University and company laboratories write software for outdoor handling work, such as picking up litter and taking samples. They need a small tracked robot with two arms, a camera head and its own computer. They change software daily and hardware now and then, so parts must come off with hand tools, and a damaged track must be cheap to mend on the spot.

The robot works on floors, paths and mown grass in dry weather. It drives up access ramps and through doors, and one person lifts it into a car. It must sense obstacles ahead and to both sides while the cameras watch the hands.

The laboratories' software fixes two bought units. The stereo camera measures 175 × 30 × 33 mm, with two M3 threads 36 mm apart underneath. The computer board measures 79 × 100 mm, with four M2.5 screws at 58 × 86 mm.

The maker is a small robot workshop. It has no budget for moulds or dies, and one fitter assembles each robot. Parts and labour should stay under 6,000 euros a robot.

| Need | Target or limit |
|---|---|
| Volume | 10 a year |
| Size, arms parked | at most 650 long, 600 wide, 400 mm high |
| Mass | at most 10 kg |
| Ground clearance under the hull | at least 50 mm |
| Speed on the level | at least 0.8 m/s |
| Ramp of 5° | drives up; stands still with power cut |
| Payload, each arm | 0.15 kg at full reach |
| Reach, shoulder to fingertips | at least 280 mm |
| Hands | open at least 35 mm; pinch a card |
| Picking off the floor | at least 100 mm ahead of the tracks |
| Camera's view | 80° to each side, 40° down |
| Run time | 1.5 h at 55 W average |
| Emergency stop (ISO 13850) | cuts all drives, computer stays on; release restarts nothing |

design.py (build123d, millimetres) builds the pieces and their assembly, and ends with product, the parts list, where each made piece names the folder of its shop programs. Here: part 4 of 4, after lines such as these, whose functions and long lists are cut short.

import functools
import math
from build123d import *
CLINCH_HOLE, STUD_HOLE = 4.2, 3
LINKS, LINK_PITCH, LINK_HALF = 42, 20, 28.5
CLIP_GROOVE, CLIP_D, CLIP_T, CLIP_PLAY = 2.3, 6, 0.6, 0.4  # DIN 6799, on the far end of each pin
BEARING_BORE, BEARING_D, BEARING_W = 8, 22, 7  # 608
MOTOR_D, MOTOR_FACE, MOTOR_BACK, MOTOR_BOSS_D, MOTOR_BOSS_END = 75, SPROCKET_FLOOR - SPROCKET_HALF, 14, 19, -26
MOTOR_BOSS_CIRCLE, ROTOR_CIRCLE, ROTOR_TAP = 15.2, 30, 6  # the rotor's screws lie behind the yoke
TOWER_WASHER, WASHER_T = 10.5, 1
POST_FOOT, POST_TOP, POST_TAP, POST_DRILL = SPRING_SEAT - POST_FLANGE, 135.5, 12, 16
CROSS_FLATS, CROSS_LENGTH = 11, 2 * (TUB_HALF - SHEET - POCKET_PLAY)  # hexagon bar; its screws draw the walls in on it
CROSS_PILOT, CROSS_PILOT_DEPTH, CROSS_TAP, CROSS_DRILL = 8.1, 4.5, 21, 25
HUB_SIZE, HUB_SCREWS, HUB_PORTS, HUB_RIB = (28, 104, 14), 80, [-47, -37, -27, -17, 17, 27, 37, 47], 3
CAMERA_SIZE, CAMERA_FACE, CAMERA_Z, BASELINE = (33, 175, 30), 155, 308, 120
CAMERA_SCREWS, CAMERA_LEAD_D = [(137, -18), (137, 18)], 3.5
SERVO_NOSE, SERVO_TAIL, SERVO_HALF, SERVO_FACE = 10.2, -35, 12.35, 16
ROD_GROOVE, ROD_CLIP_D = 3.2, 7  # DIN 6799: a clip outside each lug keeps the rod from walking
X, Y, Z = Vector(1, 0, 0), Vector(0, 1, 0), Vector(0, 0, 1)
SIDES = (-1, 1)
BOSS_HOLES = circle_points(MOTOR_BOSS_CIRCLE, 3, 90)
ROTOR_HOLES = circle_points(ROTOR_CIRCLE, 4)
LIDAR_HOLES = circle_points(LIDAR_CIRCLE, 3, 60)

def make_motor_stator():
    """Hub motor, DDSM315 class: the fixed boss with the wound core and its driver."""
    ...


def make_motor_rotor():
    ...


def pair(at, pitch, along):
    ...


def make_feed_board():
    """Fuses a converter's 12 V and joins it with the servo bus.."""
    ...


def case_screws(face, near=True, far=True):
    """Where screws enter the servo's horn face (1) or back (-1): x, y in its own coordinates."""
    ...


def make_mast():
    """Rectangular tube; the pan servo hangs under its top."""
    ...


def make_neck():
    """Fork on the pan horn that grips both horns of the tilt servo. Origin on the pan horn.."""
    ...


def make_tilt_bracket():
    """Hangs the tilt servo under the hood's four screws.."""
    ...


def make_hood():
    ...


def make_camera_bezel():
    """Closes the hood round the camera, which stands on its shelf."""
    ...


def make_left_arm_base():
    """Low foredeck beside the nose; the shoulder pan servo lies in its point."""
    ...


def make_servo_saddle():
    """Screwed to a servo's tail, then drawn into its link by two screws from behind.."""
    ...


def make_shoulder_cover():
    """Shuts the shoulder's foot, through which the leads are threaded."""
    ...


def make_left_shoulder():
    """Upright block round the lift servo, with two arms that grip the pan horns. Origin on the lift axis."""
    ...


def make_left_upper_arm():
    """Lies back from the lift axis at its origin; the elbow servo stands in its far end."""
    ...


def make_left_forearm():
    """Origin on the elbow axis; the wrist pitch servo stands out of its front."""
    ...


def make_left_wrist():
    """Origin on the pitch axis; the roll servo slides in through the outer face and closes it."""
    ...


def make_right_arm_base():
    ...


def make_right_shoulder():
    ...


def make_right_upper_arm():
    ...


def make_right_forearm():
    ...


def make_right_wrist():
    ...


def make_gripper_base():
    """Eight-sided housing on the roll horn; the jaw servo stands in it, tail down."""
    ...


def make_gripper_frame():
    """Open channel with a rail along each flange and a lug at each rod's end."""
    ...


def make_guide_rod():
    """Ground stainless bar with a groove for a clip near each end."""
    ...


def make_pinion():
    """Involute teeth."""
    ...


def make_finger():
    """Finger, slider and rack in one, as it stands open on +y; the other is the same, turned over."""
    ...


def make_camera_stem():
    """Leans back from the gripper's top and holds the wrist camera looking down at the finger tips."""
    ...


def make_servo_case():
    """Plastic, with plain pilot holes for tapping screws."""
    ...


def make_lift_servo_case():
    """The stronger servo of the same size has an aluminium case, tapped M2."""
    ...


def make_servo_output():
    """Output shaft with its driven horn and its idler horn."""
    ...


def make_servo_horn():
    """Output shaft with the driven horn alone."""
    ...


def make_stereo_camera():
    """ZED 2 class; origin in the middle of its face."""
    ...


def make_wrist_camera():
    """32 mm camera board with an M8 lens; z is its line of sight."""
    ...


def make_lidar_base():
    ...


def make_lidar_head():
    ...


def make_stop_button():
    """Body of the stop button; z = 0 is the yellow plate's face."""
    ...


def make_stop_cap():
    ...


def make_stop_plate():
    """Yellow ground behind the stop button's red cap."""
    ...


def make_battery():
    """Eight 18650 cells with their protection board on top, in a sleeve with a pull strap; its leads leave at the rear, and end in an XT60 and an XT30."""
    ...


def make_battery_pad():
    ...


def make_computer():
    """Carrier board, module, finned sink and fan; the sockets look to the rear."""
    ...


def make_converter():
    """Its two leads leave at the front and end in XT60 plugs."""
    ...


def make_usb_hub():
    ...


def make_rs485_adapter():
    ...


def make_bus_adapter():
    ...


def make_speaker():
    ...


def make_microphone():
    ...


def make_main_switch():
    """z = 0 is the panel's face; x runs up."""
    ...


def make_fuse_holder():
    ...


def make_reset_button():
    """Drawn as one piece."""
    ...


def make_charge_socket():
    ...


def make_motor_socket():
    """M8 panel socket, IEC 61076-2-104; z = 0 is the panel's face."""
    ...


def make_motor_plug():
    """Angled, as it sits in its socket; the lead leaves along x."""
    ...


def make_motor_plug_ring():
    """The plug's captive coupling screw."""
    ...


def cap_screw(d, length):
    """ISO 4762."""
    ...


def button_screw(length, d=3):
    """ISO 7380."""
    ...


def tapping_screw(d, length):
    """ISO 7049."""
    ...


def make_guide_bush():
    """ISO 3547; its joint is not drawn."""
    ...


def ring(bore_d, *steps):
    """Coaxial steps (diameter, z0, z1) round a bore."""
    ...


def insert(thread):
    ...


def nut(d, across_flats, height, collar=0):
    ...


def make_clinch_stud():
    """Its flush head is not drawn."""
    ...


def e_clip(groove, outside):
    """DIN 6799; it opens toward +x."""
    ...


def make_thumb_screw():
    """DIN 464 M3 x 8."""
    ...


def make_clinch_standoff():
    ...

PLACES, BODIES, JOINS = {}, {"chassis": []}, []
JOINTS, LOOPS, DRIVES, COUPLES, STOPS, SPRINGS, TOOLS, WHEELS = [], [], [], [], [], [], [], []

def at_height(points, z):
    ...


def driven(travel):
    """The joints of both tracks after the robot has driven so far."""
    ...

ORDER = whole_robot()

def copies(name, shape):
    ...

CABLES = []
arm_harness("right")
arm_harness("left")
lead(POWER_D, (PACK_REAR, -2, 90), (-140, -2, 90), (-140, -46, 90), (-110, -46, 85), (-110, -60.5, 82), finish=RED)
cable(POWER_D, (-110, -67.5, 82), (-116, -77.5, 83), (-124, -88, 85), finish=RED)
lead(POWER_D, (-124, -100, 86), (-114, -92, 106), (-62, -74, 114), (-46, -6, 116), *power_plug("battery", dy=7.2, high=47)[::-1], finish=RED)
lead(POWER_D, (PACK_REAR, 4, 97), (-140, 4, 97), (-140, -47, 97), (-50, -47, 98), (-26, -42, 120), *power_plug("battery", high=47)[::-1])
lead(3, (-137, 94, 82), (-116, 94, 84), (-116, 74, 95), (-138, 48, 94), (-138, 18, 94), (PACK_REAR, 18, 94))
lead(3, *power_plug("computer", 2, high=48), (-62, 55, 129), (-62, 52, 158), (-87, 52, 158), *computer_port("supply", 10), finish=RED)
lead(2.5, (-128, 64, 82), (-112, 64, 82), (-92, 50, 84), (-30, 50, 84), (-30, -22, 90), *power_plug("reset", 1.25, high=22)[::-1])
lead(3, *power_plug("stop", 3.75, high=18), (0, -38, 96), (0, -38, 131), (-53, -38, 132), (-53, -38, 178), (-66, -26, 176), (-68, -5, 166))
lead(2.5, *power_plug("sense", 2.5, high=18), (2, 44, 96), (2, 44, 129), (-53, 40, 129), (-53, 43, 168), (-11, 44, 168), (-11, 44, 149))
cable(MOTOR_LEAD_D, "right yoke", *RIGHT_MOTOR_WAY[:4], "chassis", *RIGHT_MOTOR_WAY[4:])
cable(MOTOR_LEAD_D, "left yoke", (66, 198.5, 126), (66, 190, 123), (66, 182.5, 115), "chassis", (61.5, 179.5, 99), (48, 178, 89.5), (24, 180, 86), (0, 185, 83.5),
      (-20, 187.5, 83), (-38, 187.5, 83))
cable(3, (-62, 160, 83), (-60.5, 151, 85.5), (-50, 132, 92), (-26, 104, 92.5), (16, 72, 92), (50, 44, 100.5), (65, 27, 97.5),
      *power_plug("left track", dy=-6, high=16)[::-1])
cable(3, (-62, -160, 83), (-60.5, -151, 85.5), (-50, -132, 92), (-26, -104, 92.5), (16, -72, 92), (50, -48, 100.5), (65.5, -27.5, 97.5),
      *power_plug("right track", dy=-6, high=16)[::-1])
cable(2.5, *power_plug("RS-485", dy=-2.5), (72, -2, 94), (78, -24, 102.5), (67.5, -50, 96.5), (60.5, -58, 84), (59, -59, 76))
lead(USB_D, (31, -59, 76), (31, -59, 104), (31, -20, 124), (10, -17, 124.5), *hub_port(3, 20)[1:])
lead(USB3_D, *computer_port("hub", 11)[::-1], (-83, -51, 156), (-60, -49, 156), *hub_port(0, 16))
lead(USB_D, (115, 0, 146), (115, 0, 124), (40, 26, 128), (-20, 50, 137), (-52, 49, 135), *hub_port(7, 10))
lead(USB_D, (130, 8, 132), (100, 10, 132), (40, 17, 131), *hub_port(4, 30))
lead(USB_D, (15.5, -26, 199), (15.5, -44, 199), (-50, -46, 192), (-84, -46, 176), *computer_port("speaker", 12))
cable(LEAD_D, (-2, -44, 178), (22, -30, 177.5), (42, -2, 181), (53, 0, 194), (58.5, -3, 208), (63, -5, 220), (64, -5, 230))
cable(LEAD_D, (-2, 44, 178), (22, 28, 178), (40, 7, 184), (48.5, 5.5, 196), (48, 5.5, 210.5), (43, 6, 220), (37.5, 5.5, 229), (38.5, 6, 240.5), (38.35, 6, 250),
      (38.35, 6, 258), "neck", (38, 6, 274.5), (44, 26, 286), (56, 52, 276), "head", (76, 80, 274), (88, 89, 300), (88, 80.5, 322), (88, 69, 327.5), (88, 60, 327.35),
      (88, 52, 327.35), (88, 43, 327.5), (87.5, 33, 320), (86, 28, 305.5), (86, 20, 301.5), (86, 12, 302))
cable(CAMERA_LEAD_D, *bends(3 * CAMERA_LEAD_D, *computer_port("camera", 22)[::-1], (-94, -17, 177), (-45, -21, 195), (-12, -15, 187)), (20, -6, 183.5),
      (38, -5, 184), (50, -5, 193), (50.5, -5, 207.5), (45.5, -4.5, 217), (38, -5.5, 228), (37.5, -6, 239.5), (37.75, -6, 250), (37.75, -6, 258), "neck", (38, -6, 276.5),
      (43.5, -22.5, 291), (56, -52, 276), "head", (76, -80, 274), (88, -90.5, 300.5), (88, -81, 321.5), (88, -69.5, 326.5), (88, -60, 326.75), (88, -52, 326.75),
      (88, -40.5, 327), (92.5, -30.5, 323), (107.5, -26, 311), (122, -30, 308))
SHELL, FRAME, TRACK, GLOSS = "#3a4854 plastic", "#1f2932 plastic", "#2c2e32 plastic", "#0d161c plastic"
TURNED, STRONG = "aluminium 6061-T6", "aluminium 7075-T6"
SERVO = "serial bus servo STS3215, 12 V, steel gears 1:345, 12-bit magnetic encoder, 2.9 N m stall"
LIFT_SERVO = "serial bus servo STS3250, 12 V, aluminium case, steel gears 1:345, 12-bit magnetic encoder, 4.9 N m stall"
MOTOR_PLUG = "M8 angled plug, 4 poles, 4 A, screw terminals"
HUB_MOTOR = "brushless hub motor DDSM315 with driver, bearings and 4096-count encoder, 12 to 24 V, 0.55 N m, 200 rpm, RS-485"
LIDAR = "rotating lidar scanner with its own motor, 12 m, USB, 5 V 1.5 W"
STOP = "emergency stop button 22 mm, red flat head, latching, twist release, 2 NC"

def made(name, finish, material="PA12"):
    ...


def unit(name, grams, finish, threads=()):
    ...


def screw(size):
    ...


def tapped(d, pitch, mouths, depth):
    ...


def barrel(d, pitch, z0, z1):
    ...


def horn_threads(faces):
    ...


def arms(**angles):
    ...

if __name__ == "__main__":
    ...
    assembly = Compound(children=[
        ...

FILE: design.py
        *copies("Feed board", make_feed_board()),  # Feed board
        *copies("Mast", make_mast()),  # Mast
        *copies("Neck", make_neck()),  # Neck
        *copies("Tilt bracket", make_tilt_bracket()),  # Tilt bracket
        *copies("Hood", make_hood()),  # Hood
        *copies("Camera bezel", make_camera_bezel()),  # Camera bezel
        *copies("Left arm base", make_left_arm_base()),  # Left arm base
        *copies("Right arm base", make_right_arm_base()),  # Right arm base
        *copies("Left shoulder", make_left_shoulder()),  # Left shoulder
        *copies("Right shoulder", make_right_shoulder()),  # Right shoulder
        *copies("Shoulder cover", make_shoulder_cover()),  # Shoulder cover
        *copies("Left upper arm", make_left_upper_arm()),  # Left upper arm
        *copies("Right upper arm", make_right_upper_arm()),  # Right upper arm
        *copies("Left forearm", make_left_forearm()),  # Left forearm
        *copies("Right forearm", make_right_forearm()),  # Right forearm
        *copies("Left wrist", make_left_wrist()),  # Left wrist
        *copies("Right wrist", make_right_wrist()),  # Right wrist
        *copies("Servo saddle", make_servo_saddle()),  # Servo saddle
        *copies("Gripper base", make_gripper_base()),  # Gripper base
        *copies("Gripper frame", make_gripper_frame()),  # Gripper frame
        *copies("Pinion", make_pinion()),  # Pinion
        *copies("Finger", make_finger()),  # Finger
        *copies("Guide rod", make_guide_rod()),  # Guide rod
        *copies("Camera stem", make_camera_stem()),  # Camera stem
        *copies("Hub motor stator", make_motor_stator()),  # Hub motor stator
        *copies("Hub motor rotor", make_motor_rotor()),  # Hub motor rotor
        *copies("Servo case", make_servo_case()),  # Servo case
        *copies("Servo output", make_servo_output()),  # Servo output
        *copies("Servo horn", make_servo_horn()),  # Servo horn
        *copies("Lift servo case", make_lift_servo_case()),  # Lift servo case
        *copies("Lift servo output", make_servo_output()),  # Lift servo output
        *copies("Stereo camera", make_stereo_camera()),  # Stereo camera
        *copies("Wrist camera", make_wrist_camera()),  # Wrist camera
        *copies("Lidar base", make_lidar_base()),  # Lidar base
        *copies("Lidar head", make_lidar_head()),  # Lidar head
        *copies("Stop button", make_stop_button()),  # Stop button
        *copies("Stop button cap", make_stop_cap()),  # Stop button cap
        *copies("Stop plate", make_stop_plate()),  # Stop plate
        *copies("Stop button nut", nut(22, 27, 4)),  # Stop button nut
        *copies("Battery", make_battery()),  # Battery
        *copies("Battery pad", make_battery_pad()),  # Battery pad
        *copies("Computer", make_computer()),  # Computer
        *copies("Servo converter", make_converter()),  # Servo converter
        *copies("USB hub", make_usb_hub()),  # USB hub
        *copies("RS-485 adapter", make_rs485_adapter()),  # RS-485 adapter
        *copies("Servo bus adapter", make_bus_adapter()),  # Servo bus adapter
        *copies("Speaker", make_speaker()),  # Speaker
        *copies("Microphone board", make_microphone()),  # Microphone board
        *copies("Main switch", make_main_switch()),  # Main switch
        *copies("Fuse holder", make_fuse_holder()),  # Fuse holder
        *copies("Fuse holder nut", nut(12.7, 16, 3.5)),  # Fuse holder nut
        *copies("Reset button", make_reset_button()),  # Reset button
        *copies("Reset button nut", nut(12, 14, 2)),  # Reset button nut
        *copies("Charge socket", make_charge_socket()),  # Charge socket
        *copies("Socket nut", nut(8, 13, 4)),  # Socket nut
        *copies("Motor socket", make_motor_socket()),  # Motor socket
        *copies("Motor socket nut", nut(10, 12, 2.5)),  # Motor socket nut
        *copies("Motor plug", make_motor_plug()),  # Motor plug
        *copies("Motor plug ring", make_motor_plug_ring()),  # Motor plug ring
        *copies("Bearing inner ring", ring(BEARING_BORE, (12.5, 0, BEARING_W))),  # Bearing inner ring
        *copies("Bearing outer ring", ring(12.55, (BEARING_D, 0, BEARING_W))),  # Bearing outer ring
        *copies("Guide bush", make_guide_bush()),  # Guide bush
        *copies("Track clip", e_clip(CLIP_GROOVE, CLIP_D)),  # Track clip
        *copies("Rod clip", e_clip(ROD_GROOVE, ROD_CLIP_D)),  # Rod clip
        *copies("Axle screw", cap_screw(8, 55)),  # Axle screw
        *copies("Axle nut", nut(8, 13, 6.8, 2.4)),  # Axle nut
        *copies("Tower washer", ring(5.3, (10, 0, WASHER_T))),  # Tower washer
        *copies("Tower screw, thread lock", cap_screw(5, 100)),  # Tower screw, thread lock
        *copies("Guide screw, thread lock", button_screw(8, 5)),  # Guide screw, thread lock
        *copies("Motor screw, thread lock", cap_screw(2.5, 16)),  # Motor screw, thread lock
        *copies("Horn screw, thread lock", button_screw(5)),  # Horn screw, thread lock
        *copies("Board screw, thread lock", button_screw(6)),  # Board screw, thread lock
        *copies("Screw M3x8, thread lock", button_screw(8)),  # Screw M3x8, thread lock
        *copies("Tapping screw 2.2x6.5", tapping_screw(2.2, 6.5)),  # Tapping screw 2.2x6.5
        *copies("Tapping screw 2.2x9.5", tapping_screw(2.2, 9.5)),  # Tapping screw 2.2x9.5
        *copies("Tapping screw 2.9x6.5", tapping_screw(2.9, 6.5)),  # Tapping screw 2.9x6.5
        *copies("Tapping screw 2.9x9.5", tapping_screw(2.9, 9.5)),  # Tapping screw 2.9x9.5
        *copies("Computer screw, thread lock", cap_screw(2.5, 6)),  # Computer screw, thread lock
        *copies("Screw M2x6, thread lock", cap_screw(2, 6)),  # Screw M2x6, thread lock
        *copies("Thumb screw", make_thumb_screw()),  # Thumb screw
        *copies("Module nut", nut(3, 5.5, 2.4, 1.6)),  # Module nut
        *copies("Insert M2", insert(2)),  # Insert M2
        *copies("Insert M2.5", insert(2.5)),  # Insert M2.5
        *copies("Insert M3", insert(3)),  # Insert M3
        *copies("Clinch nut", ring(3, (CLINCH_HOLE, -0.9, 0), (6.3, 0, 1.5))),  # Clinch nut
        *copies("Clinch stud", make_clinch_stud()),  # Clinch stud
        *copies("Board standoff", make_clinch_standoff()),  # Board standoff
    ])

    product = {
        "name": "tracked dual-arm field robot",
        "yearly": 10,
        "pieces": {
            **made("Track link", TRACK),
            **made("Track pin", "blackened steel", "stainless steel 304"),
            **made("Roller", FRAME),
            **made("Spring frame", FRAME),
            **made("Plain frame", FRAME),
            **made("Yoke", "#34383d plastic"),
            **made("Sprocket", FRAME),
            **made("Spring", "blackened steel", "spring steel"),
            "Guide post": {"folder": "guide_post", "material": STRONG, "finish": "#202428 anodised aluminium",
                           "threads": tapped(5, 0.8, [(0, 0, POST_TOP - POST_FOOT)], Z * -POST_TAP)},
            **made("Bearing spacer", "aluminium", TURNED),
            **made("Axle sleeve", "aluminium", STRONG),
            **made("Tower spacer", "#202428 anodised aluminium", STRONG),
            **made("Track standoff", "#202428 anodised aluminium", STRONG),
            "Cross member": {"folder": "cross_member", "material": TURNED, "finish": "aluminium",
                             "threads": [t for side in SIDES
                                         for t in tapped(5, 0.8, [(0, 0, side * (CROSS_LENGTH / 2 - CROSS_PILOT_DEPTH))], Z * side * (CROSS_PILOT_DEPTH - CROSS_TAP))]},
            **made("Tub", "#1c2329 paint", "aluminium 5052-H32"),
            **made("Left deck", SHELL),
            **made("Right deck", SHELL),
            **made("Centre deck", SHELL),
            **made("Computer box", SHELL),
            **made("Battery cover", FRAME),
            **made("Battery door", SHELL),
            **made("Power board", "green plastic", "FR4"),
            **made("Feed board", "green plastic", "FR4"),
            **made("Mast", SHELL),
            **made("Neck", SHELL),
            **made("Tilt bracket", SHELL),
            **made("Hood", SHELL),
            **made("Camera bezel", GLOSS),
            **made("Left arm base", SHELL),
            **made("Right arm base", SHELL),
            **made("Left shoulder", SHELL),
            **made("Right shoulder", SHELL),
            **made("Shoulder cover", SHELL),
            **made("Left upper arm", SHELL),
            **made("Right upper arm", SHELL),
            **made("Left forearm", SHELL),
            **made("Right forearm", SHELL),
            **made("Left wrist", SHELL),
            **made("Right wrist", SHELL),
            **made("Servo saddle", SHELL),
            **made("Gripper base", SHELL),
            **made("Gripper frame", SHELL),
            **made("Pinion", "#202428 anodised aluminium", TURNED),
            **made("Finger", SHELL),
            **made("Guide rod", "stainless steel", "stainless steel 304"),
            **made("Camera stem", "#56616b plastic"),
            "Hub motor stator": unit(HUB_MOTOR, 190, "black paint", tapped(2.5, 0.45, [(x, MOTOR_BOSS_END, z) for x, z in BOSS_HOLES], Y * 8)),
            "Hub motor rotor": unit(HUB_MOTOR, 160, "black paint", tapped(3, 0.5, [(x, MOTOR_FACE, z) for x, z in ROTOR_HOLES], Y * ROTOR_TAP)),
            "Servo case": unit(SERVO, 49, "#2b333b plastic"),
            "Servo output": unit(SERVO, 8, "aluminium", horn_threads(SIDES)),
            "Servo horn": unit(SERVO, 6, "aluminium", horn_threads([1])),
            "Lift servo case": unit(LIFT_SERVO, 66, "#2b333b anodised aluminium",
                                    [t for face in SIDES for t in tapped(2, 0.4, at_height(case_screws(face), face * SERVO_FACE), Z * -5.5 * face)]),
            "Lift servo output": unit(LIFT_SERVO, 8, "aluminium", horn_threads(SIDES)),
            "Stereo camera": unit("stereo depth camera, 120 mm baseline, USB 3, 5 V 1.9 W", 166, GLOSS,
                                  tapped(3, 0.5, [(x - CAMERA_FACE, y, -CAMERA_SIZE[2] / 2) for x, y in CAMERA_SCREWS], Z * 6)),
            "Wrist camera": unit("USB camera module 32 x 32 with M8 lens, 5 V 1 W", 12, "#2b333b plastic"),
            "Lidar base": unit(LIDAR, 90, SHELL, tapped(3, 0.5, at_height(LIDAR_HOLES, 0), Z * 7)),
            "Lidar head": unit(LIDAR, 45, SHELL),
            "Stop button": unit(STOP, 35, "black plastic", barrel(22, 1, 0, -14)),
            "Stop button cap": unit(STOP, 15, "#c4161c plastic"),
            "Stop plate": unit("self-adhesive yellow plate 100 x 55 x 1 with a 22 mm hole", 7, "#f2c200 plastic"),
            "Stop button nut": unit("panel nut M22 x 1", 3, "black plastic", tapped(22, 1, [(0, 0, 0)], Z * 4)),
            "Battery": unit("lithium-ion battery 4S2P 14.8 V 6.2 Ah, 92 Wh, 30 A and 50 A for 5 s, with protection board, thermistor, XT60 lead and a charge lead fused 3 A",
                            420, "black plastic"),
            "Battery pad": {**unit("self-adhesive EPDM foam pad 24 x 56 x 6", 1, "black foam"), "material": "foam"},
            "Computer": unit("Jetson Orin Nano computer with SSD, heat sink and fan, 9 to 20 V 25 W", 185, "black plastic"),
            "Servo converter": unit("step-down converter module, 12 V 25 A out, in a finned case", 110, "aluminium"),
            "USB hub": unit("USB 3 hub, 7 ports and uplink, 5 V", 55, "black plastic", tapped(3, 0.5, at_height(pair((0, 0), HUB_SCREWS, "y"), 0), Z * 6)),
            "RS-485 adapter": unit("USB to RS-485 adapter module, 5 V", 22, "black plastic"),
            "Servo bus adapter": unit("USB serial bus servo adapter module, 12 V", 10, "blue plastic"),
            "Speaker": unit("USB box speaker 5 V 3 W", 28, "black plastic"),
            "Microphone board": unit("USB stereo microphone module, 5 V", 4, "green plastic"),
            "Main switch": unit("rectangular rocker switch 32 x 25, cut-out 30.2 x 22.2, 1-pole, 30 A 24 V", 14, "black plastic"),
            "Fuse holder": unit("panel fuse holder 6.3 x 32, 30 A, with a time-lag fuse 30 A", 12, "black plastic", barrel(12.7, 1, 0, -12)),
            "Fuse holder nut": unit("panel nut 12.7 x 1", 1, "black plastic", tapped(12.7, 1, [(0, 0, 0)], Z * 3.5)),
            "Reset button": unit("momentary push button 12 mm, 1 NO, 5 A", 6, "black plastic", barrel(12, 0.75, 0, -12)),
            "Reset button nut": unit("panel nut M12 x 0.75", 1, "steel", tapped(12, 0.75, [(0, 0, 0)], Z * 2)),
            "Charge socket": {"bought": "JACK 5.5x2.1"},
            "Socket nut": {"bought": "ISO4035 M8x1"},
            "Motor socket": unit("M8 panel socket, 4 poles, 4 A, with leads", 7, "steel", barrel(10, 0.75, 0, -12) + tapped(8, 1, [(0, 0, 3)], Z * -7)),
            "Motor socket nut": unit("panel nut M10 x 0.75", 1, "steel", tapped(10, 0.75, [(0, 0, 0)], Z * 2.5)),
            "Motor plug": unit(MOTOR_PLUG, 7, "black plastic"),
            "Motor plug ring": unit(MOTOR_PLUG, 2, "steel", barrel(8, 1, 3, -3.5)),
            "Bearing inner ring": {"bought": "BEARING 608"},
            "Bearing outer ring": {"bought": "BEARING 608"},
            "Guide bush": {**unit("wrapped composite bush 8 x 10 x 8", 1.7, "tin-plated steel"), "material": "mild steel strip with sintered bronze and PTFE lining"},
            "Track clip": screw("DIN6799 2.3"),
            "Rod clip": screw("DIN6799 3.2"),
            "Axle screw": screw("ISO4762 M8x55"),
            "Axle nut": screw("ISO7040 M8"),
            "Tower washer": screw("ISO7089 M5"),
            "Tower screw, thread lock": screw("ISO4762 M5x100"),
            "Guide screw, thread lock": screw("ISO7380 M5x8"),
            "Motor screw, thread lock": screw("ISO4762 M2.5x16"),
            "Horn screw, thread lock": screw("ISO7380 M3x5"),
            "Board screw, thread lock": screw("ISO7380 M3x6"),
            "Screw M3x8, thread lock": screw("ISO7380 M3x8"),
            "Tapping screw 2.2x6.5": screw("TAPPING 2.2x6.5"),
            "Tapping screw 2.2x9.5": screw("TAPPING 2.2x9.5"),
            "Tapping screw 2.9x6.5": screw("TAPPING 2.9x6.5"),
            "Tapping screw 2.9x9.5": screw("TAPPING 2.9x9.5"),
            "Computer screw, thread lock": screw("ISO4762 M2.5x6"),
            "Screw M2x6, thread lock": screw("ISO4762 M2x6"),
            "Thumb screw": {**unit("knurled thumb screw M3 x 8, with collar, head 12 x 7.5", 3.6, "blackened steel", barrel(3, 0.5, 0, -8)), "material": "steel"},
            "Module nut": {"bought": "ISO10511 M3"},
            "Insert M2": {"bought": "INSERT M2x4"},
            "Insert M2.5": {"bought": "INSERT M2.5x4"},
            "Insert M3": {"bought": "INSERT M3x5"},
            "Clinch nut": {"bought": "CLINCH M3"},
            "Clinch stud": {"bought": "STUD M3x10"},
            "Board standoff": {"bought": "STANDOFF M3x6"},
        },
        "bodies": BODIES,
        "joins": JOINS,
        "joints": JOINTS,
        "stops": STOPS,
        "loops": LOOPS,
        "couples": COUPLES,
        "springs": SPRINGS,
        "drives": DRIVES,
        "tools": TOOLS,
        "rolls": {"along": [1, 0, 0], "wheels": WHEELS},  # the rollers run on the tracks, and those on the floor
        "cables": CABLES,
        "order": ORDER,
        "show": [
            *({"move": {**driven(travel), "lidar spin": 12 * travel, "head pan": -travel / 2}, "seconds": 0.08, "steady": True}
              for travel in range(4, 3 * LINK_PITCH + 1, 4)),
            {"move": {"head pan": 0, "head tilt": 35, **arms(shoulder_lift=100, elbow=80, wrist_pitch=10, shoulder_pan=-10)}, "seconds": 1.2},
            {"move": arms(shoulder_lift=140, elbow=135, wrist_pitch=40, shoulder_pan=-15), "seconds": 0.9},
            {"move": arms(grip=85), "seconds": 0.5},
            {"move": {"head tilt": -10, "head pan": 50, **arms(shoulder_lift=70, elbow=90, wrist_pitch=-15, shoulder_pan=30, wrist_roll=90)}, "seconds": 1.3},
            {"move": {"head tilt": 0, "head pan": 0, **arms(shoulder_lift=0, elbow=0, wrist_pitch=0, shoulder_pan=0, wrist_roll=0, grip=0)}, "seconds": 1.2},
        ],
        "spec": {"grams": 7300, "size": [546, 522, 333], "volts": 14.8, "watts": 55, "run_hours": 1.5, "use": "vehicle, outdoor"},
    }
